We supply restaurant equipment to chains and wholesalers, who put it into service under their own colours.
They are short of waiting staff and ask for a delivery robot: a waitress figure that brings food from the kitchen on two trays.

1. Volume is 3,000 a year. Factory cost should stay under 3,000 euros each, tooling apart.
2. It carries 10 kg, 5 kg on each tray. Each tray needs a flat area of at least 220 by 160 mm, 600 to 1,000 mm above the floor. A 160 mm glass must stand on either.
3. It travels at 0.7 m/s and, laden, takes ramps of 5 degrees and sills of 5 mm.
4. It is at most 650 mm wide and 850 mm deep, and turns round within a 1,000 mm circle. Height is 1,300 to 1,700 mm, to be seen over seated guests.
5. Empty, it weighs at most 70 kg.
6. It works 12 hours on a charge and recharges within 10, at our existing 3 A station. That has two sprung pads, 66 mm apart and 163 mm above the floor, which reach up to 40 mm in over a robot's foot.
7. It finds its way without a track. Staff tell it the table, it speaks to guests, and a guest can send it back.
8. After an emergency stop or a power failure it halts within 0.3 m from full speed on a level floor, and staff can then push it aside. It halts for a person in its way. Laden, it must not tip on a 5 degree ramp.
9. It works indoors, and withstands spilt drinks and a damp cloth.
10. Each customer gets an accent colour without new tooling.
11. The maker is a sheet-metal and plastics shop that also assembles. There is no money for stamping dies, and its deburring tumbler takes small parts only.

---

**What the ramp and the sill ask of the drive**

I size for 80 kg, the mass limit plus the load. A 5 degree ramp takes 80 × 9.81 × sin 5° = 68 N. Rolling drag of 2% adds 16 N, and starting at 0.3 m/s² adds 24 N, so the robot must push with 108 N.

The sill asks more. A 50 mm caster climbs 5 mm with a push of 0.75 times its load (15/20, from its radius and the step). I estimate 210 N on the leading pair, which makes 158 N.

**Trays in front, axle in the middle**

The trays lie between and below the forearms, ahead of the body, so they set the turning circle. Two driven wheels on one axle, steered by their difference in speed, let the robot turn on the spot. With the axle 30 mm ahead of the base's centre, the farthest tray corner swings at 447 mm, a circle of 894 mm. An axle under the back, 130 mm further rearward, would need 1,140 mm and miss the target.

The arms and head could be motorised. Nothing in the brief needs them to move, and the cost limit leaves no room for idle motors, so they are fixed. The arms become plain brackets for the trays.

The trays' overhang needs support. The battery lies low and to the rear, and of six casters one pair stands in the nose. The 8 mm bottom plate puts steel where it helps stability.

**Keeping the drive wheels on the floor**

Rigid drive wheels among six casters would hang free over a dip. Each drive therefore sits on a swing arm that lets the wheel move 8 mm up or down. Its spring (2.5 mm wire, 7 coils, 2.65 N/mm) is compressed by 27 mm and gives 72 N. The lever of 230 to 140 mm turns that into 118 N at the wheel, and the drive's own weight brings it to about 160 N.

The pivot lies 98 mm above the floor and 140 mm ahead of the axle, so 98/140 = 0.7 of the push is added to the wheel's load. At a grip of 0.5 both wheels can then push with about 245 N.

Each wheel needs 54 N × 0.08 m = 4.3 N m on the ramp. A bought 100 W servomotor with a 25:1 planetary gearbox gives 0.32 × 25 × 0.9 = 7.2 N m, or 180 N from both. With 12 N of drag from the other wheels the sill takes 170 N, so its reserve is the motor's peak, twice the rated torque, up to the grip's 245 N. The motor turns the wheel at 120 rpm, and 0.7 m/s needs 84.

At full grip the wheel takes 246 N up and 123 N forward, 275 N together, which puts about 460 N on the outer of two 6805 bearings. A sideways skid, 160 N up with 80 N at the tread, makes that about 645 N, against a static rating of about 2.6 kN.

**Stopping from full speed**

The gearbox can be driven backward, so staff can push the robot aside. With power off, relay contacts load each motor with a 1.6 A current sink. I estimate 72 N of braking in all: 72 N on 72 kg is 1.0 m/s², and 0.7²/2.0 = 0.25 m. Rolling drag brings it to 1.2 m/s², close to the 1.3 at which I expect the rear casters to lift.

**A steel skeleton**

There is no money for dies, so the chassis plates and brackets are laser cut from mild steel and bent where needed. Eight hexagon pillars, 150 mm long, carry two decks. The bottom plate is too large for the tumbler, and its edges are broken on the router.

Two 30 × 30 × 2 mm tubes form the column. Load, trays and frames, taken as 12.5 kg, act 0.34 m ahead of it: 42 N m, or about 12 MPa at the rivet nut holes. The column's bending lowers the trays by less than 1 mm. At the shoulder, each 25 mm arm tube sees 23 N m and 19 MPa.

The tray frames are 8 mm aluminium. The upper one is screwed to lugs on the forearms, with room to float and shims for levelling, because welded arms vary. Two die-cast posts hang the lower frame from it. The trays are ABS and lift out for washing.

**Shells for 3,000 a year**

Thermoformed shells need cheaper tools, but every boss, peg and rib would be glued in by hand. At this volume injection-moulded ABS serves the cost better, and it holds out against a damp cloth. Only the visor is tinted polycarbonate.

Large mouldings scatter by about a millimetre. The skirt's front and side panels are therefore located on pegs at the middle deck, and the skirt's upper screws have slots. The 2 mm seam at the hip takes up the play. A 4 mm foam strip behind it, squeezed to 2.7 mm, keeps drinks out.

Bib, side stripes and ear trims are separate pieces. They carry the customer's colour from the same moulds.

**Seeing, speaking and being sent away**

A laser scanner looks out through a slot between 140 and 171 mm, open across the front and past both sides. Two pairs of sonars, at 275 and 505 mm, watch for people. Staff choose the table on an 8 inch touch screen in the chest, which leans back 21 degrees. A speaker sits in the back, and a capacitive foil behind each hand pad tells the robot that a guest has touched it.

**Battery, station and cables**

Twelve hours at 45 W take 540 Wh. A 25.6 V, 24 Ah pack holds 614 Wh. On the station the computer shuts down, which leaves 2.9 A for charging: 24/2.9 = 8.3 hours from empty. Two brass contacts meet the pads, 24.5 mm in from the base's rearmost edge.

Motor leads hang free below the middle deck and bend with the swing arms. One trunk climbs beside the column, through a grommet at each level, and branches to screen, head, hands, speaker and switches.

**Building and servicing it**

Assembly runs upward: casters and drives, battery and laser, base ring and middle deck, boards, top deck, column, skirt, shoulders and torso, arms, head, trays. With the pan off, a wheel is unbolted from below and drops through its window. The rear cover gives access to the breaker and the power board. The battery stands higher than the base ring, so the rear skirt and the ring's rear part both come off to let it out. Trims that cover screws are peeled off and taped anew.

**Check against the brief**

- Cost: not costed. Fixed arms, dieless steelwork and bought drives serve it.
- Load of 10 kg: stresses are low; to be proved by a load test.
- Trays: met. The flat area is 243 by 181 mm against 220 by 160, at 665 and 857 mm (600 to 1,000), with 189 mm above the lower tray's floor for a 160 mm glass.
- Speed: met, with 120 rpm against 84.
- Ramp: met, 7.2 N m against 4.3.
- Sill: 245 N at peak torque against 170, which rests on an estimated caster load. To be tested.
- Size: met. About 550 mm wide (at most 650), 730 deep (850) and 1,500 high (1,300 to 1,700), turning in 894 mm (1,000).
- Mass: met as drawn, 62 kg against 70, which leaves 8 kg for the added parts.
- Running: 13.6 hours at an estimated average of 45 W. The added brakes and sensors may draw 6 W on average before it falls short of 12 hours. A pack aged by 12% uses up the same reserve, so its size must be settled together with the brakes' draw. To be tested.
- Charging: met by calculation, 8.3 hours against 10.
- Station: met, 66 mm apart at 163 mm, 24.5 mm in, where the pads reach 40.
- Finding its way, orders, speech and sending back: provided for, to be tested.
- Emergency halt: 0.25 m estimated on a level floor, to be tested. Staff can push it aside afterwards, against up to 72 N of braking and the rolling drag. Standing still on a ramp: missed.
- Halting for a person: missed to the rear and at table-top height, where no sensor watches; otherwise to be tested. The trays reach 0.2 m ahead of the sonars, and from the trays' edge I expect a halt to use 0.38 m. The controller reacts at 0.4 m, which leaves 0.02 m. It must react at 0.6 m, to leave 0.22 m; the model doesn't have that yet. The robot will then halt more often in narrow aisles.
- Tipping: I estimate 10.5 degrees with all 10 kg on the upper tray. Halting for an obstacle at 0.9 m/s² down a 5 degree ramp acts like 10.2 degrees, which is too close. This stays open until the nose casters move forward as described below, which brings the limit to about 18 degrees. To be tested. Standing firm under an adult who leans on the trays: missed.
- Spills and cleaning: to be tested.
- Accent colour: met, as bib, stripes and ear trims come from the same moulds in any colour.

Three needs are missed through my own trade-offs, and none of these weak spots can stay. Stopped on a 5 degree ramp, the robot creeps at about 0.2 m/s. Each wheel needs a spring-applied brake that closes at creeping speed, as the motors have only 4 mm free behind them, and a hand release for pushing that is reached from outside. An adult who leans on the trays can tip it: 400 N × 0.27 m is 108 N m, against 77 N m from its weight. The nose casters must move forward by 80 mm, and the base's nose with them, with enough wheel travel for a ramp's foot, which also helps keep the rear ones down in an emergency halt. That makes it 400 N × 0.19 m = 76 N m against 77 + 706 N × 0.08 m = 133 N m; a lean on a tray's corner is to be tested. No sensor watches for obstacles at table-top height or to the rear, or for drops in the floor, so stairs are closed off on the map. It needs a depth camera above the trays, rear sonars, and drop sensors that see an edge in time to halt.

These changes hold up release. I still have to work out where the brakes fit, how the longer nose rides over a ramp's foot, and where the sensors sit and how far they see. None of this is in the model below yet, and the added parts are to be costed with the rest.

design.py (build123d, millimetres) builds the pieces and their assembly, and ends with product, the parts list, where each made piece names the folder of its shop programs. Its other words: bodies: what moves as one, the first standing still; joins: how the copies of a body hold; joints: a tree, each at 0 in the pose drawn; stops: copies that meet at the end of a range; couples: gears, screws, belts and cables; rolls: how it runs on the floor; springs: their two ends; cables: drawn only; order: each copy with the way it comes from, and how far; show: about six seconds of the product at work; along: threaded on before the wire is fixed; in_place: wound, tied or threaded where it sits; carries: the load of its use; yearly: how many are made in a year; spec: the ratings, loads, sizes and flows of such a product; drives: what moves each axis; tools: tool points with their payload; unit: two parts of one bought reducer or screw. Part 1 of 5:

FILE: design.py
"""Restaurant delivery robot: a waitress figure with two trays on a sprung differential drive. It faces -y; its left side is +x."""

import functools
import math
from bisect import bisect
from dataclasses import dataclass
from itertools import accumulate

from build123d import *


# ---------------------------------------------------------------- sculpted bodies

@dataclass(frozen=True)
class Form:
    """A smooth body along the plane's X. Rows: (x, y0, y1, z0, z1, z of the widest line, fullness: 2 is an ellipse).
    ends: (depth, fullness) of the dome that closes each end, or None. draft: lean of both halves away from the widest line."""
    rows: tuple
    axes: tuple = ((0, 0, 1), (0, 1, 0))
    ends: tuple = (None, None)
    draft: float = 0
    stations: int = 20


def between(rows, x):
    """The row at x, on smooth curves through the given rows."""
    def slope(k):
        a, b, c = rows[max(k - 1, 0)], rows[k], rows[min(k + 1, len(rows) - 1)]
        if a is b or b is c:
            return [(v - u) / (c[0] - a[0]) for u, v in zip(a, c)]
        h, g = b[0] - a[0], c[0] - b[0]
        return [((v - u) * g / h + (w - v) * h / g) / (h + g) for u, v, w in zip(a, b, c)]

    k = min(max(bisect([r[0] for r in rows], x) - 1, 0), len(rows) - 2)
    h = rows[k + 1][0] - rows[k][0]
    t = (x - rows[k][0]) / h
    return [(1 + 2 * t) * (1 - t) ** 2 * a + t * (1 - t) ** 2 * h * p + t * t * (3 - 2 * t) * b + t * t * (t - 1) * h * q
            for a, b, p, q in zip(rows[k], rows[k + 1], slope(k), slope(k + 1))]


@functools.cache
def section(form, x):
    """Middle and half width, depth below and above the widest line, that line's height and the fullness at x, domes included."""
    _, y0, y1, z0, z1, mid, n = between(form.rows, x)
    f = 1
    for end, inside in zip(form.ends, (x - form.rows[0][0], form.rows[-1][0] - x)):
        if end and inside < end[0]:
            f *= (1 - (1 - max(inside, 0) / end[0]) ** end[1]) ** (1 / end[1])
    return (y0 + y1) / 2, f * (y1 - y0) / 2, f * (mid - z0), f * (z1 - mid), mid, n


def spot(form, x, turn, wall=0.0):
    """The point of a form at x, turned from +Y toward +Z, wall below its surface."""
    def point(x, turn):
        y, half, below, above, mid, n = section(form, x)
        c, s = math.cos(math.radians(turn)), math.sin(math.radians(turn))
        r = (abs(c) ** n + abs(s) ** n) ** (-1 / n)
        rise = r * s * (above if s > 0 else below)
        return Vector(x, y + r * c * (half - math.tan(math.radians(form.draft)) * abs(rise)), mid + rise)

    here = point(x, turn)
    if not wall:
        return here
    inward = (point(x + 0.01, turn) - point(x - 0.01, turn)).cross(point(x, turn + 0.1) - point(x, turn - 0.1))
    return here + inward.normalized() * wall


@functools.cache
def stations(form):
    """Places at even steps along a form's outline."""
    a, b = form.rows[0][0], form.rows[-1][0]
    widest = max(r[2] - r[1] for r in form.rows) / 2
    fine = [x for k in range(601) if section(form, x := a + (b - a) * (1 - math.cos(k * math.pi / 600)) / 2)[1] > 0.07 * widest]
    outline = [(x, *section(form, x)[:4]) for x in fine]
    run = [0, *accumulate(math.dist(p, q) for p, q in zip(outline, outline[1:]))]
    return [between(list(zip(run, fine)), run[-1] * k / (form.stations - 1))[1] for k in range(form.stations)]


@functools.cache
def skin(form, wall=0.0, start=None):
    """A form as a solid, wall below its surface: all round, or the half that begins at the turn start.
    A body inside the surface runs a little past the open faces, so that a shell is the one less the other."""
    at, places, wires = Plane((0, 0, 0), x_dir=form.axes[0], z_dir=form.axes[1]), stations(form), []
    turns = [k * 15 + 90 for k in range(24)] if start is None else [start + k * 12 for k in range(16)]
    for x in places:
        points = [spot(form, x, t, wall) for t in turns]
        if x in (places[0], places[-1]):
            way, domed = (-1, form.ends[0]) if x == places[0] else (1, form.ends[1])
            level = sum(p.X for p in points) / len(points) if domed else x + way * wall / 4
            points = [Vector(level, p.Y, p.Z) for p in points]
        if start is None:
            wires.append(Wire(Edge.make_spline(points, periodic=True, parameters=list(range(25)))))
            continue
        ways = [(spot(form, x, turns[0] + 1) - spot(form, x, turns[0])).normalized(), (spot(form, x, turns[-1]) - spot(form, x, turns[-1] - 1)).normalized()]
        ways = [Vector(0, w.Y, w.Z) for w in ways]
        points[0], points[-1] = points[0] - ways[0] * min(wall / 8, 0.4), points[-1] + ways[1] * min(wall / 8, 0.4)
        ways = [ways[0] * (points[1] - points[0]).length, ways[1] * (points[-1] - points[-2]).length]
        wires.append(Wire([Edge.make_spline(points, ways, parameters=list(range(16)), scale=False), Edge.make_line(points[-1], points[0])]))
    return Solid.make_loft([at * w for w in wires])


def upright(rows, mid=None, **words):
    """A form along z, symmetric in x, from rows (z, half width, front y, back y, fullness), with its widest line at y = mid."""
    return Form(tuple((z, -a, a, f, b, (f + b) / 2 if mid is None else mid, n) for z, a, f, b, n in rows), **words)


def grown(points, by):
    """A closed, anticlockwise outline, moved outward."""
    ways = [(Vector(c) - Vector(b)).normalized() + (Vector(b) - Vector(a)).normalized() for a, b, c in zip(points[-1:] + points[:-1], points, points[1:] + points[:1])]
    return [Vector(p) + Vector(w.Y, -w.X).normalized() * by for p, w in zip(points, ways)]


def paces(points):
    """Parameters for a closed spline through the points."""
    return [0, *accumulate(math.dist(a, b) ** 0.8 for a, b in zip(points, points[1:] + points[:1]))]


def prism(points, at, low, high, by=0.0, draft=0.0):
    """A smooth outline on a plane, grown by a margin, from the height low to high. With draft it widens on the way."""
    def outline(z, margin):
        return at.offset(z) * Wire(Edge.make_spline(grown(points, margin), periodic=True, parameters=paces(points)))

    if not draft:
        return Solid.extrude(Face(outline(low, by)), at.z_dir * (high - low))
    return Solid.make_loft([outline(low, by), outline(high, by + abs(high - low) * math.tan(math.radians(draft)))], ruled=True)


def funnel(points, apex, way, near, far, by=0.0):
    """A cone from an apex through a closed outline in space, grown by a margin, between two distances along a direction.
    It cuts a steep wall nearly square, and so leaves no feather edge. The outline is symmetric, and starts on its middle line."""
    apex, way, pace = Vector(apex), Vector(way), paces(points)
    rays = [(Vector(p) - apex) / (Vector(p) - apex).dot(way) for p in [*points, points[0]]]
    tip, across = apex - way * by * math.sqrt(2), (rays[1] - rays[-2]) / (2 * pace[1])
    return Solid.make_loft([Wire(Edge.make_spline([tip + ray * reach for ray in rays], [across * reach] * 2, parameters=pace, scale=False)) for reach in (near, far)], ruled=True)


def both_sides(half):
    """The whole of an outline whose +x half is given from one point on the middle line to the other."""
    return [*half, *((-p[0], *p[1:]) for p in half[-2:0:-1])]


def post(at, way, d, length, draft=0.0):
    """A round post or hole from a point along a direction. With draft it widens on the way."""
    plane = Plane(at, z_dir=way)
    return Solid.make_cone(d / 2, d / 2 + length * math.tan(math.radians(draft)), length, plane) if draft else Solid.make_cylinder(d / 2, length, plane)


def slab(at, width, high, corner, length, draft=0.0):
    """A round-cornered block standing on a plane. With draft it widens on the way."""
    more = length * math.tan(math.radians(draft))
    with BuildPart() as block:
        with BuildSketch(at.offset(length)):
            RectangleRounded(width + 2 * more, high + 2 * more, corner + more)
        extrude(amount=-length, taper=draft)
    return block.part


def oblong(at, way, d, length, draft=0.0):
    """A level post or hole that is drawn out up and down by the skirt's play. With draft it widens on the way."""
    more = 2 * length * math.tan(math.radians(draft))
    with BuildPart() as block:
        with BuildSketch(Plane(at, UP, way).offset(length)):
            SlotOverall(d + 2 * SKIRT_PLAY + more, d + more)
        extrude(amount=-length, taper=draft)
    return block.part


def well(at, way, length, slotted=False, play=0):
    """A screw well whose floor bears at a point: its outside, its inside and the screw's hole. Play widens all three."""
    floor, shape, d = Vector(at) + Vector(way) * WELL_FLOOR, oblong if slotted else post, WELL_D + play
    return shape(at, way, d + 2 * WELL_WALL, length, 1), shape(floor, way, d, length, 1), shape(Vector(at) - Vector(way), way, M4_CLEAR + play, WELL_FLOOR + 2)


def pilot(at, way, d, room):
    """The pilot hole of a boss, cored with draft to just short of the wall at the far end of the room."""
    reach = min((p - Vector(at)).length for p, _ in room.find_intersection_points(Axis(at, way)) if (p - Vector(at)).dot(Vector(way)) > 0)
    return post(at, way, d + 0.1, round(reach - 0.5), -0.55)


def peg(at, way, room):
    """A boss that stands on a tab at a point, with a spigot through the tab's hole; and its core."""
    boss = turned((0, -PEG_LONG), (PEG_D, -PEG_LONG, 0.5), (PEG_D + 0.2, 0), (PEG_BOSS, 0), (PEG_BOSS + 1.4, 45), (0, 45))
    return aim(at, way) * boss, pilot(Vector(at) - Vector(way) * PEG_LONG, way, PEG_CORE, room)


def hoop_rib(form, z, turn, spread, wall):
    """A level rib in an upright shell. It stands along the mould's pull, which points at the turn, and runs out into the wall at both ends."""
    inward, sections = -Vector(1, 0, 0).rotate(Axis.Z, turn), []
    for k, share in enumerate((0.05, 0.75, 1, 1, 1, 0.75, 0.05)):
        p, high = spot(form, z, turn + spread * (k / 3 - 1), wall / 2), share * RIB_HIGH
        root, thin = Vector(p.Y, p.Z, z), RIB_THICK - 2 * high * math.tan(math.radians(1))
        sections.append(Wire.make_polygon([root + inward * h + Vector(0, 0, t / 2) for h, t in ((0, -RIB_THICK), (high, -thin), (high, thin), (0, RIB_THICK))]))
    return Solid.make_loft(sections)


def lap(form, half, seam, inset, low, high):
    """A half's outline at its seam, an inset below its surface, drawn out between two heights. The seam's plane looks toward the other half."""
    outline = (skin(form, inset, half) & seam * Face.make_rect(4000, 4000)).face()
    return Solid.extrude(Pos(seam.z_dir * low) * outline, seam.z_dir * (high - low))


def tongue(form, half, seam):
    """It reaches across the seam into the other half's rebate."""
    return lap(form, half, seam, LAP_OUTSIDE, -0.5, SEAM + LAP_HIGH) - lap(form, half, seam, LAP_INSIDE, -1, SEAM + LAP_HIGH + 1)


def rebate(form, half, seam):
    return lap(form, half, seam, LAP_OUTSIDE - LAP_PLAY, -LAP_HIGH - SEAM, 1)


def aim(at, way, x_dir=None):
    """The place of a piece whose z points along a direction."""
    return Plane(at, x_dir=x_dir, z_dir=way).location


# ---------------------------------------------------------------- sizes of the outside

WALL_LARGE, WALL, WALL_SMALL = 3.5, 3, 2.5
SEAM, TAPE, INLAY = 0.4, 0.2, 2.2                      # gap between shells, bond under a trim, depth of a trim's recess
WELL_D, WELL_WALL, WELL_FLOOR = 9.5, 2, 2.5
BASE_PLAY, SKIRT_SEAM = 1, 1                           # the large mouldings scatter: more room round the screws of pan and rings, and between the skirt's halves
SHUT_OFF = 4                                           # the lean of hidden edges along which a mould's halves shut
EDGE_BREAK = 0.4                                       # the chamfer on the cut edges of plates that a hand meets
LAP_HIGH, LAP_OUTSIDE, LAP_INSIDE, LAP_PLAY = 2, 1.3, 2.35, 0.15          # the tongue of a half shell, from the surface
RIB_HIGH, RIB_THICK, SKIRT_RIBS, TORSO_RIB = 14, 1.8, (330, 440, 600), 1040
# The skirt's shells are located at the middle deck. Their upper screws sit in slots, and the hip's seam takes up the same play
PEG_D, PEG_LONG, PEG_BOSS, PEG_CORE, PEG_HOLE, SKIRT_PLAY = 7.5, 7, 10, 4.5, 8, 2
# A foam strip on the hip collar's tongue shuts that seam against spills; the skirt's edge squeezes it by a third
HIP_TONGUE, HIP_GASKET, HIP_GAP = (9, 2.3), (9, 4), 2.7          # height and thickness of each; from the tongue to the skirt
BOSS_D, PILOT_D, SMALL_BOSS_D, SMALL_PILOT_D, TINY_BOSS_D, TINY_PILOT_D = 8.4, 3.3, 7, 2.8, 6, 2.3
M3_CLEAR, M4_CLEAR, M5_CLEAR, M6_CLEAR, M8_CLEAR, M4_SUNK = 3.4, 4.5, 5.5, 6.6, 9, 9
UP, DOWN, BACK, FORWARD, SIDES = (0, 0, 1), (0, 0, -1), (0, 1, 0), (0, -1, 0), (1, -1)

SKIRT_MID = -20
SKIRT = upright([(62, 261, -275, 277, 2), (100, 256, -274, 267, 2), (140, 248, -272, 251, 2), (180, 238, -269, 232, 2), (230, 226, -265, 211, 2),
                 (340, 203, -253, 175, 2), (470, 181, -234, 147, 2), (610, 160, -207, 131, 2), (700, 148, -186, 126, 2), (760, 137, -163, 121, 2),
                 (795, 124, -141, 117, 2), (822, 108, -114, 113, 2)], SKIRT_MID, stations=28)
PAN = upright([(27, 220, -234, 236, 2), (48, 243, -257, 260, 2), (71, 262, -277, 278, 2)], SKIRT_MID, stations=5)
WAIST = upright([(812, 113, -124, 115, 2), (830, 109, -121, 107, 2), (865, 94, -116, 76, 2.2), (905, 84, -109, 61, 2.3), (960, 76, -100, 56, 2.3)], stations=12)
TORSO = Form(tuple((z, -a, a, mid - 50, back, mid, n) for z, a, mid, back, n in
                   [(870, 92, -135, 44, 2.4), (945, 108, -122, 66, 2.4), (993, 117, -114, 95, 2.4), (1045, 128, -100, 118, 2.6), (1100, 144, -66, 141, 2.8),
                    (1150, 155, -34, 159, 2.7), (1200, 160, -10, 173, 2.5), (1275, 161, 0, 181, 2.4)]), draft=1.5)
NECK_Y = 71
NECK = upright([(1240, 47, 21, 121, 2), (1290, 46, 22, 120, 2), (1340, 45, 23, 119, 2)], stations=3)
HEAD = Form(tuple((z, -back, -front, -a, a, 0, n) for z, a, front, back, n in
                  [(1280, 71, -91, 57, 2.4), (1320, 83, -85, 137, 2.5), (1380, 90, -78, 196, 2.7), (1440, 91, -63, 201, 2.7), (1500, 90, -55, 194, 2.6)]),
            axes=((0, 0, 1), (1, 0, 0)), ends=((63, 2.1), (64, 2.1)), draft=0.8, stations=30)

# The yoke, which is the bib in its lapel, is drawn square to its mould's pull.
YOKE_PULL = 58
YOKE = Plane((0, 0, 0), x_dir=(1, 0, 0), z_dir=(0, -math.cos(math.radians(YOKE_PULL)), math.sin(math.radians(YOKE_PULL))))
SCREEN_LOW, SCREEN_HIGH, SCREEN_W = (-134, 987), (-75, 1142), 124


def on_yoke(x, y, z):
    return YOKE.to_local_coords(Vector(x, y, z))


def on_screen(t):
    return tuple(a + (b - a) * t for a, b in zip(SCREEN_LOW, SCREEN_HIGH))


# (y, z, crown at x = 100) along the bib's middle
BIB_LINE = [(-163, 880, 14), (-152, 930, 8), *((*on_screen(t), 0) for t in (-0.1, 0, 0.33, 0.67, 1, 1.08)),
            (-48, 1190, 2), (-10, 1219, 3), (35, 1243, 3), (95, 1269, 5), (180, 1291, 8)]
BIB_ROWS = [(on_yoke(0, y, z).Y, on_yoke(0, y, z).Z, crown) for y, z, crown in BIB_LINE]
# The lapel from waist to nape: its inner edge as (x, place along the yoke), its outer edge as (x, y, z).
LAPEL = [((0, 341), (0, -150, 860)), ((38, 349), (44, -141, 865)), ((64, 373), (80, -122, 886)), ((73, 408), (102, -105, 926)), ((74, 449), (112, -98, 975)),
         ((75, 487), (121, -92, 1023)), ((82, 516), (132, -73, 1065)), ((104, 551), (145, -29, 1109)), ((116, 600), (153, 15, 1142)), ((115, 655), (151, 64, 1178)),
         ((101, 716), (134, 114, 1214)), ((79, 769), (98, 154, 1240)), ((43, 796), (52, 175, 1253)), ((0, 805), (0, 181, 1257))]
BIB_OUTLINE = both_sides([inner for inner, _ in LAPEL])
LAPEL_LAND, LAPEL_PROUD, LAPEL_BULGE = 4.5, 1.2, 4


def bib_height(x, s, depth=0.0):
    """Height of the bib's face in the yoke's frame, depth below the surface."""
    def h(x, s):
        _, top, crown = between(BIB_ROWS, s)
        return top - crown * (x / 100) ** 2

    return h(x, s) - depth * math.hypot(1, h(x + 0.5, s) - h(x - 0.5, s), h(x, s + 0.5) - h(x, s - 0.5))


@functools.cache
def under_bib(depth=0.0):
    """All that lies under the bib's face, from a depth below it."""
    wires, reach = [], 130 + depth
    for k in range(41):
        s = BIB_ROWS[0][0] + 6 + k * (BIB_ROWS[-1][0] - BIB_ROWS[0][0] - 12) / 40
        top = [Vector(x, s, bib_height(x, s, depth)) for x in (-reach, -reach / 2, 0, reach / 2, reach)]
        corners = [top[-1], Vector(reach, s, 700 - depth), Vector(-reach, s, 700 - depth), top[0]]
        wires.append(Wire([Edge.make_spline(top, parameters=list(range(5))), *(Edge.make_line(a, b) for a, b in zip(corners, corners[1:]))]))
    return Solid.make_loft([YOKE * w for w in wires])


def bib_rim(margin, depth):
    """Points round the bib, a margin outside its edge and a depth below its face."""
    return [YOKE.from_local_coords((p.X, p.Y, bib_height(*q, depth))) for p, q in zip(grown(BIB_OUTLINE, margin), BIB_OUTLINE)]


def lapel_lines():
    """The lapel's crest and outer edge, and the normals of the band between them."""
    crest, edge = bib_rim(LAPEL_LAND, -LAPEL_PROUD), [Vector(p) for p in both_sides([outer for _, outer in LAPEL])]
    middle = [(c + e) / 2 for c, e in zip(crest, edge)]
    return crest, edge, [(e - c).cross(b - a).normalized() for c, e, a, b in zip(crest, edge, middle[-1:] + middle[:-1], middle[1:] + middle[:1])]


def lapel_band(wall):
    """The lapel as a closed band, which runs on past its outer edge."""
    def ring(points):
        return Wire(Edge.make_spline(points, periodic=True, parameters=paces(BIB_OUTLINE)))

    def band(t, depth):
        return ring([c + (e - c) * t + n * (LAPEL_BULGE * (e - c).length / 18 * t * (1 - t) - depth) for c, e, n in zip(*lapel_lines())])

    face, back = [band(t, 0) for t in (0, 0.7, 1.4)], [band(t, wall) for t in (1.4, 0.75, 0.1)]
    lip = [ring(bib_rim(SEAM + 0.1, wall)), ring(bib_rim(SEAM - 0.1, -LAPEL_PROUD))]
    runs = [face, [face[-1], back[0]], back, [back[-1], lip[0]], lip, [lip[1], face[0]]]
    return Solid(Shell([f for run in runs for f in Shell.make_loft(run, ruled=len(run) == 2).faces()])).fix()


def side_cut(line, corners):
    """All that lies, seen from the side, between a smooth line of (y, z) and some corners."""
    line, corners = [Vector(-300, *p) for p in line], [Vector(-300, *p) for p in corners]
    way = [line[-1], *corners, line[0]]
    return Solid.extrude(Face(Wire([Edge.make_spline(line), *(Edge.make_line(a, b) for a, b in zip(way, way[1:]))])), (600, 0, 0))


def behind_lapel(gap):
    """All that lies behind and below the lapel's outer edge, from a gap beyond it."""
    line = [(-200, 838), (-150, 860), *(outer[1:] for _, outer in LAPEL[2:-2]), (181, 1257), (230, 1280)]
    return side_cut([(y + 0.8 * gap, z - 0.6 * gap) for y, z in line], [(230, 780), (-200, 780)])


# Each arm lies in one plane through the elbow: X backward, Y up, Z outward.
ELBOW, ARM_TOE, ARM_TILT = (248, -38, 887), 6, 16


def arm_plane(side):
    toe, tilt = math.radians(ARM_TOE), math.radians(ARM_TILT)
    return Plane((side * ELBOW[0], *ELBOW[1:]), (math.sin(toe), side * math.cos(toe), 0), (side * math.cos(tilt) * math.cos(toe), -math.cos(tilt) * math.sin(toe), math.sin(tilt)))


UPPER_ARM = Form(tuple((s, -back, -front, inner, outer, 0, 2.5) for s, front, back, inner, outer in
                       [(-42, -53, 14, -22, 25), (35, -39, 61, -24, 29), (130, -9, 110, -27, 35), (225, 30, 134, -28, 30), (300, 46, 133, -27, 27)]),
                 axes=((0, 1, 0), (0, 0, 1)), ends=((46, 2), (64, 2)), draft=1.5, stations=32)
FOREARM_IN = 25
FOREARM = Form(tuple((s, -high, high, -half - FOREARM_IN, half - FOREARM_IN, -FOREARM_IN, 2.4) for s, high, half in
                     [(-358, 35, 30), (-290, 47, 33), (-200, 54, 34), (-100, 50, 33), (22, 26, 24)]),
               axes=((1, 0, 0), (0, 0, 1)), ends=((57, 2.1), (28, 2)), draft=1.5, stations=34)

PAN_Z, CREASE_Z, SLOT_LOW, SLOT_HIGH, SLOT_END, SLOT_CORNER, LEDGE = 30, 68, 140, 171, 6, 5, 24
RING_SEAM = Plane((0, 135, CREASE_Z), z_dir=(0, 1, 0.05))             # the ring's rear part comes off to let the battery out
HIP_SEAM = Plane((0, SKIRT_MID, 787), x_dir=(1, 0, 0), z_dir=(0, -0.155, 1))
HIP_TOP, WAIST_TOP, HIP_OPENING = 816, 957, (80, 72)
STRIPE_OUTER = [(-20, 759), (-52, 749), (-78, 727), (-102, 695), (-123, 651), (-141, 592), (-159, 505), (-174, 412), (-183, 333), (-186, 267), (-182, 230), (-171, 207), (-153, 195),
                (-120, 190), (-70, 188), (-20, 186), (40, 188), (95, 191), (125, 198), (142, 218), (144, 255), (136, 310), (118, 420), (103, 540), (90, 640), (76, 696), (50, 731), (14, 750)]
STRIPE_INNER = [(-20, 726), (-48, 717), (-76, 697), (-100, 663), (-121, 615), (-140, 544), (-158, 452), (-171, 359), (-176, 288), (-172, 241), (-163, 217), (-147, 206),
                (-115, 201), (-70, 199), (-20, 197), (40, 199), (92, 202), (119, 208), (133, 225), (134, 258), (126, 310), (108, 420), (91, 540), (75, 630), (58, 678), (34, 705), (7, 720)]
PANEL_FLANGE, STRIPE_DEEP = 6, 3.8
HEM = Plane((0, SKIRT_MID, SLOT_HIGH), x_dir=(1, 0, 0), z_dir=(0, 0.01, 1))
# Under each side panel the front skirt's hem turns in as a shelf, whose fork slides onto a tab of the middle deck. A tongue of the rear skirt laps behind its tip
SHELF_X, SHELF_THICK, FORK_LONG, FORK_PLAY, HEM_TONGUE, HEM_TONGUE_Z = 178, 2.2, 22, 0.3, (9, 3.5, 2.3), 176          # the tongue's length, height and thickness
LINER_WALL = [(0, -213), (45, -204), (105, -177), (170, -135), (214, -92), (234, -36), (239, SLOT_END - 1)]
SONAR_D, SONAR_LONG, SONAR_SOCKET, SONAR_LIP = 14, 12, 16, 1          # each can sits in a silicone sleeve, with a lip behind it, and touches nothing hard
PLATE_PROUD, PLATE_RIM = 1, (2.5, 0.8)                 # the low plate has a raised rim: width and height
LOW_PAIR, HIGH_PAIR = ((28, -246, 275), (86, 27)), ((12, -214, 505), (58, 26))          # the back of the left sonar, and the size of the pair's plate
COVER_Z, COVER_SIZE = 285, (120, 190)                  # service cover
FRONT_SPRUE_HOLE = ((13, -272, LOW_PAIR[0][2]), BACK, 6, 20)                             # start, direction, diameter, depth; behind the sensor plate
FINGER_HOLE = ((0, 250, COVER_Z + COVER_SIZE[1] / 2 + 4), FORWARD, 18, 94)               # the notch by which the cover is lifted out
DOCK_Z, DOCK_NOSE, DOCK_Y, DOCK_SCREW_X = 163, (96, 26), 222, 58

# Torso
TORSO_HEM = [(-140, 884), (-70, 896), (-10, 924), (30, 945), (110, 955)]
POCKET_Y, POCKET_Z, POCKET_SIZE, POCKET_CORNER = 134, 1166, (116, 108), 14       # switch pocket in the back
SWITCH_X, SWITCH_Z, STOP_HOLE, POWER_HOLE, SWITCH_PASS, SPEAKER_Z, SPEAKER_HOLES, SPEAKER_BOSS = 33, 1192, 22.3, 19.2, 32, 1144, 42, 7
STOP_RISE, STOP_PEDESTAL = 36, 38                      # the stop's mushroom stands clear of the back, with room for a hand all round
SWITCH_PANEL, SWITCH_PANEL_HOLES = Plane((0, POCKET_Y + WALL, POCKET_Z), (-1, 0, 0), BACK), (98, 90)
TORSO_SPRUE_HOLE = ((0, 185, SWITCH_Z), FORWARD, 12, 56)
SCREEN = Plane((0, *on_screen(0.5)), x_dir=(1, 0, 0), z_dir=(0, SCREEN_LOW[1] - SCREEN_HIGH[1], SCREEN_HIGH[0] - SCREEN_LOW[0]))
SCREEN_H, NECK_HOLE = math.dist(SCREEN_LOW, SCREEN_HIGH), 88
DISPLAY_SIZE, DISPLAY_BACK, CHEST_BEND = (136, 184), 18, 100
CHEST_ROOT = SCREEN.from_local_coords((0, CHEST_BEND, -DISPLAY_BACK - 2))
CHEST_ANGLE = SCREEN.z_dir.get_angle(YOKE.z_dir)
CHEST_TOP = YOKE.to_local_coords(CHEST_ROOT - SCREEN.z_dir * 2).Z + 4
LUG_HIGH, LUG_RIB = 5, 1.8
LAPEL_LUGS = [(2, (51, 382), 855), (8, (102, 600), CHEST_TOP), (10, (87, 712), CHEST_TOP)]      # station of the lapel, place and height of the lug

# Neck and head. The visor's outline lies on the face, and its edge points to an apex inside the head. The ear's outlines are (y, z)
NECK_SEAM = Plane((0, NECK_Y, 1273), x_dir=(1, 0, 0), z_dir=(0, -0.3, 1))
COLLAR_RINGS = [(0, 0, 49.4, 54.4), (-11, -2, 52, 58), (-22, -3, 57, 66), (-36, -5, 64, 76)]   # height over the seam, shift, half width, half length
NECK_TOP, NECK_SLEEVE = 1330, 8
VISOR = both_sides([(0, -64, 1299), (24, -62, 1301), (44, -57, 1307), (59, -53, 1320), (68, -50, 1342), (71, -45, 1374), (71, -39, 1408), (66, -39, 1436), (55, -39, 1456),
                    (35, -40, 1467), (0, -40, 1471)])
VISOR_APEX = (0, 40, 1385)
VISOR_GATE = Plane(Vector(VISOR[0]) + Vector(0, 0, 1), z_dir=(0, -0.02, 1))          # a small flat under the chin takes the mould's gate
EAR = [(20, 1352), (55, 1364), (101, 1376), (123, 1387), (132, 1410), (121, 1436), (94, 1445), (58, 1447), (24, 1445), (2, 1432), (-6, 1396), (0, 1363)]
EAR_TRIM_AT, EAR_TRIM_R, EAR_TRIM_FRONT = (89, 1410), 33, 99
HEAD_SCREWS, HEAD_BRACKET_X = [(50, 1408), (88, 1408)], 62
FACE_Y, FACE_SPACER, FACE_SIZE, FACE_Z, FACE_HOLES = -36, 4, (104, 102), 1389, [(x, z) for x in (-43, 43) for z in (-21, 43)]

# Arms, in the arm's plane
ARM_TUBE, ARM_LEAN, ARM_FOOT = 25, 20, -8
STUB_ALONG, UPPER_SCREWS, FOREARM_SCREWS = 260, (108, 200), (-75, -152)
SLEEVE_D, SLEEVE_END, ROOT_JOINT = 70, -104, -112
ARM_PANEL = [(-17, -32), (-1, -23), (23, 9), (57, 55), (88, 107), (109, 160), (113, 202), (102, 225), (81, 233), (61, 226), (43, 201), (21, 154), (-2, 94), (-23, 32), (-34, -2), (-31, -23)]
FOREARM_PANEL = [(-160, -46), (-105, -43), (-60, -36), (-32, -27), (-24, 0), (-32, 27), (-60, 36), (-105, 43), (-160, 46), (-187, 43), (-198, 27), (-201, 0), (-198, -27), (-187, -43)]
FOREARM_PANEL_Z, FOREARM_PANEL_FLARE = -4, 110          # the height of its long edges, and how far below that their walls would meet
FOREARM_BACKING = [(-207, 20), (-205, 3), (-196, -6), (-182, -11), (20, -13), (20, 20)]          # (x, z): where the wall steps in behind the panel
# Half of the pad's outline, from ahead of the nose back over the inner shell. Its edge points to the apex
HAND = [(-378, 0, -19), (-372, 25, -19), (-345, 42, -19), (-326, 40, -20), (-322, 39, -25), (-316, 39, -37), (-305, 39, -44), (-291, 37, -48), (-277, 33, -52), (-267, 26, -55),
        (-262, 14, -58), (-261, 0, -59)]
HAND_APEX = (-300, 0, -5)
HAND_WRAP, FOREARM_LAP = -334, (-295, -70)
TOUCH_AT, TOUCH_FOIL, TOUCH_PLUG = -305, (54, 36, 0.4), (-288, 0, -50)
ELBOW_CAP_AT, ELBOW_CAP_D, ELBOW_CAP_SEAT, ELBOW_CAP_HIGH, ELBOW_CAP_DOME = (-15, -2), 30, 20, 6, 3
LUG_X, LUG_WIDE, LUG_RISE, LUG_LEG, LUG_HOLES = -200, 70, 22, 46, [(x, 35) for x in (-22, 22)]
# The frame floats 3 mm each way on the welded arms' lugs, and is levelled by shims of 0 to 4 mm
LUG_HOLE, FRAME_WASHER, FRAME_SHIM = 11, (5.5, 18, 2), 2

# Trays. The upper one lies between the forearms, the lower one hangs from it
FRAME_SIZE, FRAME_RIM, TRAY_SIZE, TRAY_CORNER, TRAY_BOWL_R, TRAY_DEEP, TRAY_SLOPE = (314, 252), 20, (302, 252), 12, 22, 15, 38
UPPER_TRAY_Y, LOWER_TRAY_Y, LOWER_FRAME_Z = -310, -326, 670
FRAME_BEVEL, BEVEL_TIP = 5, 1                          # the frames' free edges are bevelled from below; the cutter's tip runs beside the edge
POST_Y, POST_X, POST_THICK, POST_STOCK, POST_SCREWS = -410, (164, 177), 8, 0.3, (18, 8)                 # pairs: at the foot, at the top
POST_WIDTHS, POST_POCKET = [(0, 29), (0.22, 23), (0.48, 18), (0.74, 15.5), (1, 15.5)], (0.1, 0.7, 6, 4)   # share of the height, half width; from, to, margin, depth
FRAME_EARS = [(2 * POST_X[end] + 15, 2 * POST_WIDTHS[-end][1] + 2) for end in (0, 1)]
BEVEL_START = POST_Y + FRAME_EARS[0][1] / 2 + FRAME_BEVEL + 3          # the lower frame's bevel runs out behind its ears

# ---------------------------------------------------------------- sizes of the inside

HEAVY, THICK, DECK, MEDIUM, THIN, BOARD = 8, 5, 4, 3, 2, 1.6
PLATE_Z, PILLAR, PILLAR_AF = 67, 150, 16
PILLAR_TAP, POST_TAP = ((8, 18), (6.8, 21)), ((4, 11), (3.3, 13))          # (diameter, depth) of the thread and of its drill
PLATE_TOP = PLATE_Z + HEAVY
MIDDLE_Z = PLATE_TOP + PILLAR
MIDDLE_TOP = MIDDLE_Z + DECK
DECK_Z = MIDDLE_TOP + PILLAR
DECK_TOP = DECK_Z + THICK
RING_Z, WAIST_PLATE_Z, TAB_WIDE, TAB_DROP, DECK_TAB_DROP = 700, HIP_TOP - WALL - THICK, 20, 14, 20


def mirrored(points):
    return [(side * p[0], *p[1:]) for side in SIDES for p in points]


def grid(wide, long, at=(0, 0)):
    """The corners of a hole pattern."""
    return [(at[0] + x * wide / 2, at[1] + y * long / 2) for x in SIDES for y in SIDES]


def bolt_circle(d, count=4, start=45):
    return [(d / 2 * math.cos(a), d / 2 * math.sin(a)) for k in range(count) for a in [math.radians(start + k * 360 / count)]]


# Decks: the +x half of each outline, from front to rear
# With the pan off, each wheel screw in turn is reached under the plate, and the wheel slides off its spigot and drops through the window
PLATE_R, PLATE_CENTRES, MOTOR_WINDOW, WHEEL_WINDOW = 249, (-18, 3), (20, 34), (143, 221, 84)
MIDDLE_DECK = [(70, -217), (188, -105), (188, 55), (105, 175)]
TOP_DECK = [(90, -195), (160, -90), (160, 45), (128, 106), (66, 140)]
SKIRT_RING = [(80, -130), (113, -85), (113, 25), (64, 98)]
WAIST_PLATE = [(40, -70), (105, -28), (105, -2), (46, 96)]
PILLARS = mirrored([(62, -112), (112, 96)])
PAN_SCREWS = mirrored([(88, -205), (180, -131), (188, 98), (70, 213)])
RING_SCREWS = [*mirrored([(112, -220), (198, 110)]), *mirrored([(168, 162), (100, 212)])]
LINER_SCREWS = mirrored([(36, -184)])
MIDDLE_TAB_Z, RING_TAB_Z, TAB_REACH = MIDDLE_Z - TAB_DROP, RING_Z - TAB_DROP, 2 * DECK
SKIRT_FRONT_PEGS, SKIRT_FRONT_WELL = mirrored([(50, MIDDLE_DECK[0][1] - TAB_REACH, MIDDLE_TOP + TAB_DROP)]), (0, MIDDLE_DECK[0][1] - TAB_REACH, LOW_PAIR[0][2])
SKIRT_FRONT_SCREWS = mirrored([(63, SKIRT_RING[0][1] - TAB_REACH, RING_Z + 24)])          # driven from the rear, beside the column and over the skirt ring
SKIRT_REAR_SCREWS = mirrored([(85, MIDDLE_DECK[-1][1] + TAB_REACH, MIDDLE_TAB_Z), (45, SKIRT_RING[-1][1] + TAB_REACH, RING_TAB_Z)])
COVER_SCREWS = mirrored([(40, MIDDLE_DECK[-1][1] + TAB_REACH, MIDDLE_TAB_Z), (40, TOP_DECK[-1][1] + 2 * THICK, DECK_Z - DECK_TAB_DROP)])
PANEL_PEGS, PANEL_WELL = [(MIDDLE_DECK[1][0] + TAB_REACH, y, MIDDLE_TAB_Z) for y in (-70, 28)], (SKIRT_RING[1][0] + TAB_REACH, SKIRT_MID, 742)
HEM_TAB = (MIDDLE_DECK[1][0] + TAB_REACH, SKIRT_MID - FORK_LONG / 2, SLOT_HIGH)
WAIST_SCREWS, WAIST_PASS = mirrored([(96, -15), (35, 87)]), 11          # the skirt ring lets a driver pass to them
CASTERS = mirrored([(42, -183), (118, -145), (112, 144)])          # each stands as far out as the pan lets it swivel; the pair in the nose bears the trays' overhang
CASTER_PLATE, CASTER_HOLES, CASTER_D, CASTER_WIDE, CASTER_TRAIL = 60, 45, 50, 20, 15

# Each drive is drawn from its gearbox's face: X backward on the left and forward on the right, Y up, Z outward along the axle.
# The axles lie between the centres of gravity of the empty and the laden robot.
DRIVE_X, AXLE_Y, WHEEL_D, WHEEL_WIDE, RIM_D, GEAR_RATIO, TOP_SPEED = 148, -30, 160, 30, 132, 25, 700
MOTOR_SIDE, MOTOR_LONG, MOTOR_FLANGE, MOTOR_PILOT, MOTOR_PCD, ENCODER_LONG = 60, 52, 6, 50, 70, 14      # 60 mm servo flange
GEARBOX_LONG, GEARBOX_PILOT, GEARBOX_PCD, SHAFT_D, SHAFT_LONG = 58, 40, 52, 14, 32                     # size 60 planetary gearbox
KEY_WIDE, KEY_LONG, KEY_AT, KEYWAY = 5, 20, 19, 9.3                                                    # DIN 6885
BEARING_BORE, BEARING_D, BEARING_WIDE, BEARING_AT = 25, 37, 7, (7, 24)                                 # 6805
BEARING_SHOULDER, BEARING_GAP = BEARING_BORE + 3, BEARING_AT[1] - BEARING_AT[0] - BEARING_WIDE
HOUSING_FLANGE, HOUSING_D, HOUSING_START, HOUSING_END = (64, 6), 42, 3.5, BEARING_AT[1] + BEARING_WIDE
CIRCLIP_GROOVE, CIRCLIP_SLOT, CIRCLIP_THICK = 23.9, 1.3, 1.2                                           # DIN 471
AXLE_ENDS, AXLE_FLANGE, SCREW_PASS, WHEEL_AT, WHEEL_WEB, WHEEL_DISH, WHEEL_PCD = (4, 42), (68, 6), 9.5, 39, 6, 15, 52
PIVOT, SPRING_AT, SWING, WEB_Y, WEB_ENDS = (-140, 18), 90, 3.3, 42, (-158, 112)
SWING_WIDE, PIN_D, PIN_END, BUSH_D, BUSH_FLANGE, CLIP_GROOVE = GEARBOX_LONG + THICK, 12, 4, 16, (22, 1.6), (9, 1.15)
BRACKET_WIDE, BRACKET_LONG, BRACKET_HOLES = SWING_WIDE + 4 + 2 * THICK, 56, (30, 30)
CLIP_AT, PIN_PLAY, BUSH_PRESS = BRACKET_WIDE / 2 + 0.3, 0.1, 0.06            # pressing the bushes in takes up half of the pin's play
SWING_X, PIVOT_Y, SPRING_Y, AXLE_Z = DRIVE_X + THICK - SWING_WIDE / 2, AXLE_Y + PIVOT[0], AXLE_Y + SPRING_AT, WHEEL_D / 2
# Each wheel bears 160 N, plus 0.7 of its push or less 0.7 of its braking force. At a grip of 0.5 both push with 245 N; laden, the nose casters climb 6 mm with 180 N.
# The laden robot stands firm on its side casters up to 0.7 m/s2 of braking, and its rear casters lift at 1.3. The brake board keeps to 1.2.
# The controller keeps to 0.5, and halts at 0.9 for an obstacle within 0.4 m of the trays' edge.
SPRING_D, SPRING_WIRE, SPRING_COILS, SPRING_FREE = 30, 2.5, 7, 122
DROOP_WASHER = (9, 28, 3)                                                                              # ISO 7094, wider than the seat's hole
SEAT_FLANGE, SEAT_SPIGOT, SEAT_PLUG, SEAT_HOLE, SEAT_BORE, GUIDE_BOLT = (34, 3), (24.5, 6), 4, 20, 16, 140
SPRING_Z = AXLE_Z + WEB_Y + THICK + SEAT_FLANGE[1]
SPRING_FITTED = MIDDLE_Z - SPRING_Z


def drive_plane(side):
    return Plane((side * DRIVE_X, AXLE_Y, AXLE_Z), (0, side, 0), (side, 0, 0))


def swung(y, z, angle):
    """The height of a point of the swing arm, when the arm is lifted by an angle."""
    return AXLE_Z + PIVOT[1] + Vector(y - PIVOT_Y, z - AXLE_Z - PIVOT[1]).rotate(Axis.Z, angle).Y


BUFFER_D, BUFFER_Z = 22, round(swung(SPRING_Y + 11, SPRING_Z + SEAT_SPIGOT[1], SWING), 1)
DROOP_Z = round(swung(SPRING_Y + DROOP_WASHER[1] / 2, AXLE_Z + WEB_Y, -SWING), 1)

# Battery, laser and electrics
BATTERY, BATTERY_Y, BATTERY_PAD, PAD_SIZE, PAD_CORNER = (190, 134, 120), 119, 4, (180, 124), 8
BATTERY_PLUGS = {"power": (41, 94), "data": (41, 70)}          # (y, z) on its right side, behind the strap
STRAP_Y, STRAP_WIDE, STRAP_PLAY, FOOT, BATTERY_STOP_WIDE = 122, 30, 1, 22, 36
CUSHION, CUSHION_SQUEEZED = (30, 20, 6), 4          # the foam presses the battery against the rear stop
BATTERY_STOPS = [(BATTERY_Y - BATTERY[1] / 2 - CUSHION_SQUEEZED, -1), (BATTERY_Y + BATTERY[1] / 2, 1)]          # y of the face, way of the foot
STRAP_HIGH = BATTERY_PAD + BATTERY[2] + STRAP_PLAY
LASER_Y, LASER_BODY, LASER_HEAD, LASER_Z, LASER_PCD, LASER_FOOT_Y = -241, 50, 44, 96, 28, -239
LASER_SPAN, LASER_BRACKET_WIDE = 56, 36
STANDOFF, STANDOFF_D, BOARD_CORNER, BOARD_HOLE, FACE_HOLE = 12, 4.2, 3, 3.2, 3.7
DRIVER, DRIVER_AT, DRIVER_HOLES = (75, 118, 34), (137, -15), (50, 110)
POWER_BOARD, POWER_AT, CONTROL_BOARD, CONTROL_AT, BOARD_MARGIN = (150, 110), (0, 35), (110, 80), (0, -165), 5
BRAKE_BOARD, BRAKE_AT = (72, 96), (0, -72)
RANGER, RANGER_AT, RANGER_HOLES = (84, 46, 16), (116, -102), (76, 32)
COMPUTER, COMPUTER_AT, COMPUTER_HOLES = (160, 116, 46), (0, -124), (150, 80)
ROUTER, ROUTER_AT, ROUTER_HOLES = (56, 104, 26), (118, -18), (36, 96)
BREAKER_AT, RAIL_LONG, RAIL_HOLES = (-15, 135), 72, 56
GROMMET_HOLE, GROMMET_BORE, TRUNK_D = 22, 17, 15
MOTOR_WAY, BATTERY_WAY, DOCK_WAY, DECK_WAY, TRUNK = (52, -75), (-152, 66), (40, 125), (-108, -30), (0, -15)
MIDDLE_WAYS = [*mirrored([MOTOR_WAY]), BATTERY_WAY, DOCK_WAY]
DOCK_FACE, CONTACT_X, CONTACT_AF, CONTACT_HIGH, CONTACT_STUD, CONTACT_RIM, DOCK_SOCKET_X = 247, 33, 16, 4, (5, 12), 2, 11
# Each contact's shoulder is longer than the block's wall is thick: the nut clamps washers and terminal on brass, and no plastic lies in that stack
CONTACT_SHOULDER, CONTACT_WASHER, TERMINAL_WASHER = (8, WALL_SMALL + 0.1), (5.3, 15, 1.2), (5.3, 10, 1)          # ISO 7093 and ISO 7089
TERMINAL_EYE, TERMINAL_REACH, TERMINAL_BARREL = (5.3, 10, 0.8), 10, (4.5, 8)
# The boards' sockets, from each board's middle
POWER_PORTS = {"battery": (-61, 37), "left drive": (26, 37), "right drive": (14, 37), "dock": (-66, 0), "charger": (-66, -13), "button": (-56, -46), "stop": (-38, -46), "brake": (-20, -46),
               "computer": (66, 37), "router": (66, 25), "display": (66, 13), "control": (66, -26)}
CONTROL_PORTS = {"power": (48, 8), "battery": (38, 33), "left drive": (23, 33), "right drive": (7, 33), "computer": (-10, 33), "face": (-31, 33), "speaker": (-47, 8),
                 "ranger": (36, -33), "left hand": (18, -33), "right hand": (-18, -33), "dock": (0, -33)}
BRAKE_PORTS = {"coil": (0, 41), "left motor": (18, 41), "right motor": (-18, 41)}
FACE_PORT, FACE_WAY, FUSE_AT, FUSE_PEG = (0, -26), 24, (-40, 44), 2.4


def board_holes(size, at=(0, 0)):
    return grid(size[0] - 2 * BOARD_MARGIN, size[1] - 2 * BOARD_MARGIN, at)


BOARD_SCREWS = [*board_holes(POWER_BOARD, POWER_AT), *board_holes(CONTROL_BOARD, CONTROL_AT), *board_holes(BRAKE_BOARD, BRAKE_AT)]
DRIVER_SCREWS, RANGER_SCREWS = mirrored(grid(*DRIVER_HOLES, DRIVER_AT)), grid(*RANGER_HOLES, RANGER_AT)
RAIL_SCREWS = [(BREAKER_AT[0] + side * RAIL_HOLES / 2, BREAKER_AT[1]) for side in SIDES]
STRAP_SCREWS = mirrored([(BATTERY[0] / 2 + STRAP_PLAY + THIN + FOOT - 8, STRAP_Y)])
BATTERY_STOP_SCREWS = [p for y, way in BATTERY_STOPS for p in mirrored([(BATTERY_STOP_WIDE / 2 - 8, y + way * (THIN + FOOT - 8))])]
LASER_FOOT_SCREWS = grid(LASER_SPAN + 2 * (THIN + FOOT - 8), LASER_BRACKET_WIDE - 16, (0, LASER_FOOT_Y))

# The arm's core: its upper tube leans back, and a stub runs from that tube to the shoulder beam.
UPPER_CORE = Location((ARM_FOOT, 0, 0), (0, 0, -ARM_LEAN))
STUB = (UPPER_CORE * Pos(0, STUB_ALONG, 0)).position
UPPER_TUBE_ENDS, FORE_TUBE_ENDS, SLEEVE_HOLE = (-14, STUB_ALONG + 22), (-2, 262), 7.2
ROOT_D, ROOT_FLATS, ROOT_HOLES, ROOT_DOWEL = 64, 50, 36, (0, -25)          # the dowel stands clear of both welds; all dowel holes are reamed after welding
DOWEL_D, DOWEL_PRESS, DOWEL_SLIP = 6, 5.97, 6.05
RIVET_NUT_D, RIVET_NUT_HEAD, RIVET_NUT_LONG, CLINCH_D = 6, 0.8, 11, 5.4          # M4
TUBE, TUBE_WALL, TUBE_CORNER, TUBE_PLAY, COLUMN_X = 30, 2, 3, 0.8, 28
BEAM_Y, BEAM_Z = (round(v) for v in tuple(arm_plane(1).from_local_coords((STUB.X, STUB.Y, ROOT_JOINT - THICK)))[1:])
COLUMN_Y, NECK_TUBE_Y = BEAM_Y - TUBE - 2 * THICK, BEAM_Y + TUBE
COLUMN_FOOT, COLUMN_BOLTS, GUSSET, JOINT_PLATE, JOINT_HOLES = 150, 120, (54, 130), (128, 66), (106, 48)
COLUMN_Z = DECK_TOP + THICK
COLUMN_LONG, NECK_TUBE_LONG, STUB_LONG = BEAM_Z + JOINT_PLATE[1] / 2 - COLUMN_Z, NECK_TOP - THICK - BEAM_Z + TUBE / 2, -ROOT_JOINT - THICK - ARM_TUBE / 2
TORSO_SCREWS = mirrored([(45, BEAM_Y + TUBE / 2 + RIVET_NUT_HEAD, BEAM_Z), (COLUMN_X, COLUMN_Y + TUBE / 2 + RIVET_NUT_HEAD, 990)])
CAP_Y, CAP_D, CAP_HOLE, CAP_SCREWS = 76, 72, 28, mirrored([(24, 63), (25, 87)])
CHEST_BACK = SCREEN.offset(-DISPLAY_BACK - THIN)
DISPLAY_HOLES, CHEST_WINDOW, STAY_X, STAY_WIDE = (50, 150), (42, 100), COLUMN_X + TUBE / 2 + RIVET_NUT_HEAD, 100
# The stays hold the yoke's pitch to 0.25 degrees. Two screws through the torso then draw the tips of its springy fork to the torso, and so set the seam round the shoulders
STAY_SCREWS = [(STAY_X, COLUMN_Y, z) for z in (975, 1090)]
FORK_MARGIN, NAPE_X, NAPE_DROP = 8, 71, 10

# ---------------------------------------------------------------- base and skirt

FLANK, REAR_VIEW = Plane.YZ, Plane((0, 0, 0), x_dir=(-1, 0, 0), z_dir=BACK)
FRONT_HALF, REAR_HALF, LEFT_HALF = 180, 0, -90


def rim(form, z, inset):
    """The outline of an upright form at a height, moved inward."""
    return [(p.Y, p.Z) for k in range(24) for p in [spot(form, z, 15 * k, inset)]]


def stripe_cut(outline, margin, draft):
    """An outline of the side stripe, drawn out through the skirt's left side."""
    return prism(outline, FLANK, 80, 270, margin - 1.5 * (draft > 0), draft) if draft >= 0 else prism(outline, FLANK, 270, 80, margin - 1.5, -draft)

def pan_rib(x, y):
    """The rib that ties a well to the pan's sloping wall."""
    def outline(z, thick):
        return Plane((x, y, z), (x, y - SKIRT_MID, 0), UP) * Wire.make_polygon([(3, -thick / 2), (60, -thick / 2), (60, thick / 2), (3, thick / 2)])

    return Solid.make_loft([outline(PAN_Z - 2, RIB_THICK + 0.6), outline(PLATE_Z - 8, RIB_THICK - 0.2)], ruled=True)


def make_base_pan():
    """It is screwed on from below, and comes off by itself."""
    outsides, insides, holes = zip(*(well((x, y, PLATE_Z), DOWN, 45, play=BASE_PLAY) for x, y in PAN_SCREWS))
    with BuildPart() as pan:
        add(skin(PAN))
        add(skin(PAN, WALL_LARGE) - outsides - [pan_rib(*at) for at in PAN_SCREWS], mode=Mode.SUBTRACT)
        split(bisect_by=Plane.XY.offset(PAN_Z))
        split(bisect_by=Plane.XY.offset(CREASE_Z - SEAM / 2), keep=Keep.BOTTOM)
        add([*insides, *holes], mode=Mode.SUBTRACT)
    return pan.part


@functools.cache
def whole_ring():
    outsides, insides, holes = zip(*(well((x, y, PLATE_TOP), UP, 70, play=BASE_PLAY) for x, y in RING_SCREWS))
    with BuildPart() as ring:
        add(skin(SKIRT))
        split(bisect_by=Plane.XY.offset(CREASE_Z + SEAM / 2))
        split(bisect_by=Plane.XY.offset(SLOT_LOW), keep=Keep.BOTTOM)
        add(skin(SKIRT, WALL_LARGE).split(Plane.XY.offset(SLOT_LOW - WALL_LARGE), Keep.BOTTOM) - outsides, mode=Mode.SUBTRACT)
        add(prism(rim(SKIRT, SLOT_LOW, LEDGE), Plane.XY, SLOT_LOW + 1, SLOT_LOW - 5, draft=15) - [post((x, y, SLOT_LOW - 6), UP, WELL_D + BASE_PLAY + 8, 8, 15) for x, y in RING_SCREWS], mode=Mode.SUBTRACT)
        add(slab(Plane((0, LASER_Y + 20, SLOT_LOW - 5)), LASER_BODY + 2, LASER_BODY + 42, LASER_BODY / 2, 6), mode=Mode.SUBTRACT)
        add([*insides, *holes], mode=Mode.SUBTRACT)
    return ring.part


def make_base_ring():
    with BuildPart() as ring:
        add(whole_ring())
        split(bisect_by=RING_SEAM.offset(-SEAM / 2), keep=Keep.BOTTOM)
    return ring.part


def make_rear_ring():
    with BuildPart() as ring:
        add(whole_ring())
        split(bisect_by=RING_SEAM.offset(SEAM / 2))
    return ring.part


def make_slot_liner():
    wall = [(-x, y) for x, y in LINER_WALL[:0:-1]] + LINER_WALL

    def behind(z, inset):
        line = [Vector(x * (1 - inset / 239), y * (1 - inset / 213), z) for x, y in wall]
        return Wire([Edge.make_spline(line, parameters=list(range(len(line)))), Edge.make_line(line[-1], line[0])])

    floor_top = SLOT_LOW + WALL_SMALL
    with BuildPart() as liner:
        add(prism(rim(SKIRT, floor_top, 1.5), Plane.XY, SLOT_LOW, floor_top))
        add(Solid.make_loft([behind(SLOT_LOW - 1, 8), behind(floor_top + 1, 8)], ruled=True), mode=Mode.SUBTRACT)
        add(Solid.make_loft([behind(floor_top, 0), behind(SLOT_HIGH - SEAM, 0.5)], ruled=True) - Solid.make_loft([behind(floor_top - 1, 2.8), behind(SLOT_HIGH, 2.3)], ruled=True))
        split(bisect_by=Plane((0, SLOT_END - 4, 0), z_dir=(0, 1, 0.02)), keep=Keep.BOTTOM)
        with BuildSketch(Plane.XY.offset(SLOT_LOW)):
            with Locations(*((x, y - 4) for x, y in LINER_SCREWS)):
                RectangleRounded(22, 30, 6)
        extrude(amount=WALL_SMALL)
        add([post((*at, SLOT_LOW - 1), UP, d, 5) for d, places in ((M4_CLEAR, LINER_SCREWS), (LASER_HEAD + 2, [(0, LASER_Y)])) for at in places], mode=Mode.SUBTRACT)
    return liner.part


def skirt_openings():
    left = stripe_cut(STRIPE_OUTER, 0, 1)
    return [left, left.mirror(Plane.YZ)]


def sonar_cut(pair, margin, draft=0.0):
    (_, y, z), (wide, high) = pair
    return slab(Plane((0, y + 11, z), x_dir=(1, 0, 0), z_dir=FORWARD), wide + 2 * margin, high + 2 * margin, high / 2 + margin - 0.5, 40, draft)


def sonars(pair, back=0):
    x, y, z = pair[0]
    return mirrored([(x, y + back, z)])


def hem_shelves():
    """The shelves, as far as they lie inside the skirt. They thicken toward the front, with the mould's draft. Each fork has a flared mouth.
    The mould parts along their inner edges and the forks' flanks, which lean for its shut-off."""
    middle, half, lean = HEM_TAB[0] - DECK / 2, DECK / 2 + FORK_PLAY, math.tan(math.radians(SHUT_OFF))
    fork = [(half + 3, 0), (half + (FORK_LONG - 4) * lean, -4), (half, -FORK_LONG)]
    with BuildPart() as left:
        with BuildSketch(HEM.offset(-1)):
            Polygon((SHELF_X - 200 * lean, -200), (260, -200), (260, 0), *((middle + x, y) for x, y in fork), *((middle - x, y) for x, y in fork[::-1]), (SHELF_X, 0), align=None)
        extrude(amount=3 * SHELF_THICK)
        split(bisect_by=Plane(HEM.offset(SHELF_THICK).origin, z_dir=(0, 0.018, 1)), keep=Keep.BOTTOM)
        add(skin(SKIRT, WALL_LARGE / 2), mode=Mode.INTERSECT)
    return [left.part, left.part.mirror(Plane.YZ)]


@functools.cache
def skirt_front_moulding():
    """Two pegs carry it on the middle deck, where one screw, behind the sensor plate, holds it. The forks hold its lower corners."""
    room, (outside, inside, hole) = skin(SKIRT, WALL_LARGE, FRONT_HALF), well(SKIRT_FRONT_WELL, FORWARD, 45)
    pegs, cores = zip(*(peg(at, FORWARD, room) for at in SKIRT_FRONT_PEGS))
    ribs = [hoop_rib(SKIRT, z, FRONT_HALF + 90, 38, WALL_LARGE) for z in SKIRT_RIBS]
    with BuildPart() as skirt:
        add(skin(SKIRT, 0, FRONT_HALF))
        add(room - [outside, *pegs, *ribs, *(post(at, FORWARD, BOSS_D, 40, 1) for at in SKIRT_FRONT_SCREWS)], mode=Mode.SUBTRACT)
        add(hem_shelves())
        split(bisect_by=Plane((0, SKIRT_MID - SKIRT_SEAM / 2, 0), z_dir=FORWARD))
        split(bisect_by=HEM)
        split(bisect_by=HIP_SEAM.offset(-SKIRT_PLAY / 2), keep=Keep.BOTTOM)
        add(skirt_openings(), mode=Mode.SUBTRACT)
        for pair in (LOW_PAIR, HIGH_PAIR):
            add(sonar_cut(pair, SEAM) - skin(SKIRT, 1.4, FRONT_HALF), mode=Mode.SUBTRACT)
            add([post(at, FORWARD, SONAR_SOCKET + 5, 40) for at in sonars(pair, 11)], mode=Mode.SUBTRACT)
        add([inside, hole, *cores, *(pilot(at, FORWARD, PILOT_D, room) for at in SKIRT_FRONT_SCREWS)], mode=Mode.SUBTRACT)
    return skirt.part


def drilled(moulding, at, way, d, deep):
    """A moulding with the hole that takes its sprue away."""
    with BuildPart() as piece:
        add(moulding)
        add(post(at, way, d, deep), mode=Mode.SUBTRACT)
    return piece.part


def make_skirt_front():
    return drilled(skirt_front_moulding(), *FRONT_SPRUE_HOLE)


def sensor_plate(pair, raised_rim=None):
    """Each socket has a floor that the sleeve stops on, and a hole for the lead."""
    with BuildPart() as plate:
        if raised_rim:
            add(skin(SKIRT, -PLATE_PROUD - raised_rim[1], FRONT_HALF) & sonar_cut(pair, 0))
            add(sonar_cut(pair, -raised_rim[0] - 0.8, 2) - skin(SKIRT, -PLATE_PROUD, FRONT_HALF), mode=Mode.SUBTRACT)
        else:
            add(skin(SKIRT, -PLATE_PROUD, FRONT_HALF) & sonar_cut(pair, 0))
        add(skin(SKIRT, 1.4 - TAPE, FRONT_HALF) - [post(at, FORWARD, SONAR_SOCKET + 3.6, 25, 1) for at in sonars(pair, SONAR_LIP + 2)], mode=Mode.SUBTRACT)
        add([post(at, FORWARD, d, 25, 0.6) for back, d in ((SONAR_LIP, SONAR_SOCKET), (SONAR_LIP + 2, SONAR_D - 3)) for at in sonars(pair, back)], mode=Mode.SUBTRACT)
    return plate.part


def make_sensor_plate():
    return sensor_plate(LOW_PAIR, PLATE_RIM)


def make_upper_sensor_plate():
    return sensor_plate(HIGH_PAIR)


def cover_cut(margin):
    return slab(Plane((0, 130, COVER_Z), x_dir=(-1, 0, 0), z_dir=BACK), COVER_SIZE[0] + 2 * margin, COVER_SIZE[1] + 2 * margin, 12 + margin, 110, 1)


def hem_tongues():
    """Each runs out into the wall behind the seam, and has a lead-in at its tip."""
    long, high, thick = HEM_TONGUE
    face = spot(SKIRT, HEM_TONGUE_Z + high, 0, WALL_LARGE).Y - FORK_PLAY
    with BuildPart() as left:
        add(slab(Plane((face - thick + 6, SKIRT_MID - long, HEM_TONGUE_Z), (1, 0, 0), BACK), 12, high, 1, 90, 0.6))
        add(skin(SKIRT, WALL_LARGE / 2), mode=Mode.INTERSECT)
        with BuildSketch(Plane((face, SKIRT_MID, HEM_TONGUE_Z))):
            Polygon((-1.5, -long - 1), (10, -long - 1), (10, SKIRT_SEAM / 2), (0, SKIRT_SEAM / 2), (-0.1, 3 - long), align=None)
        extrude(amount=high, both=True, mode=Mode.SUBTRACT)
    return [left.part, left.part.mirror(Plane.YZ)]
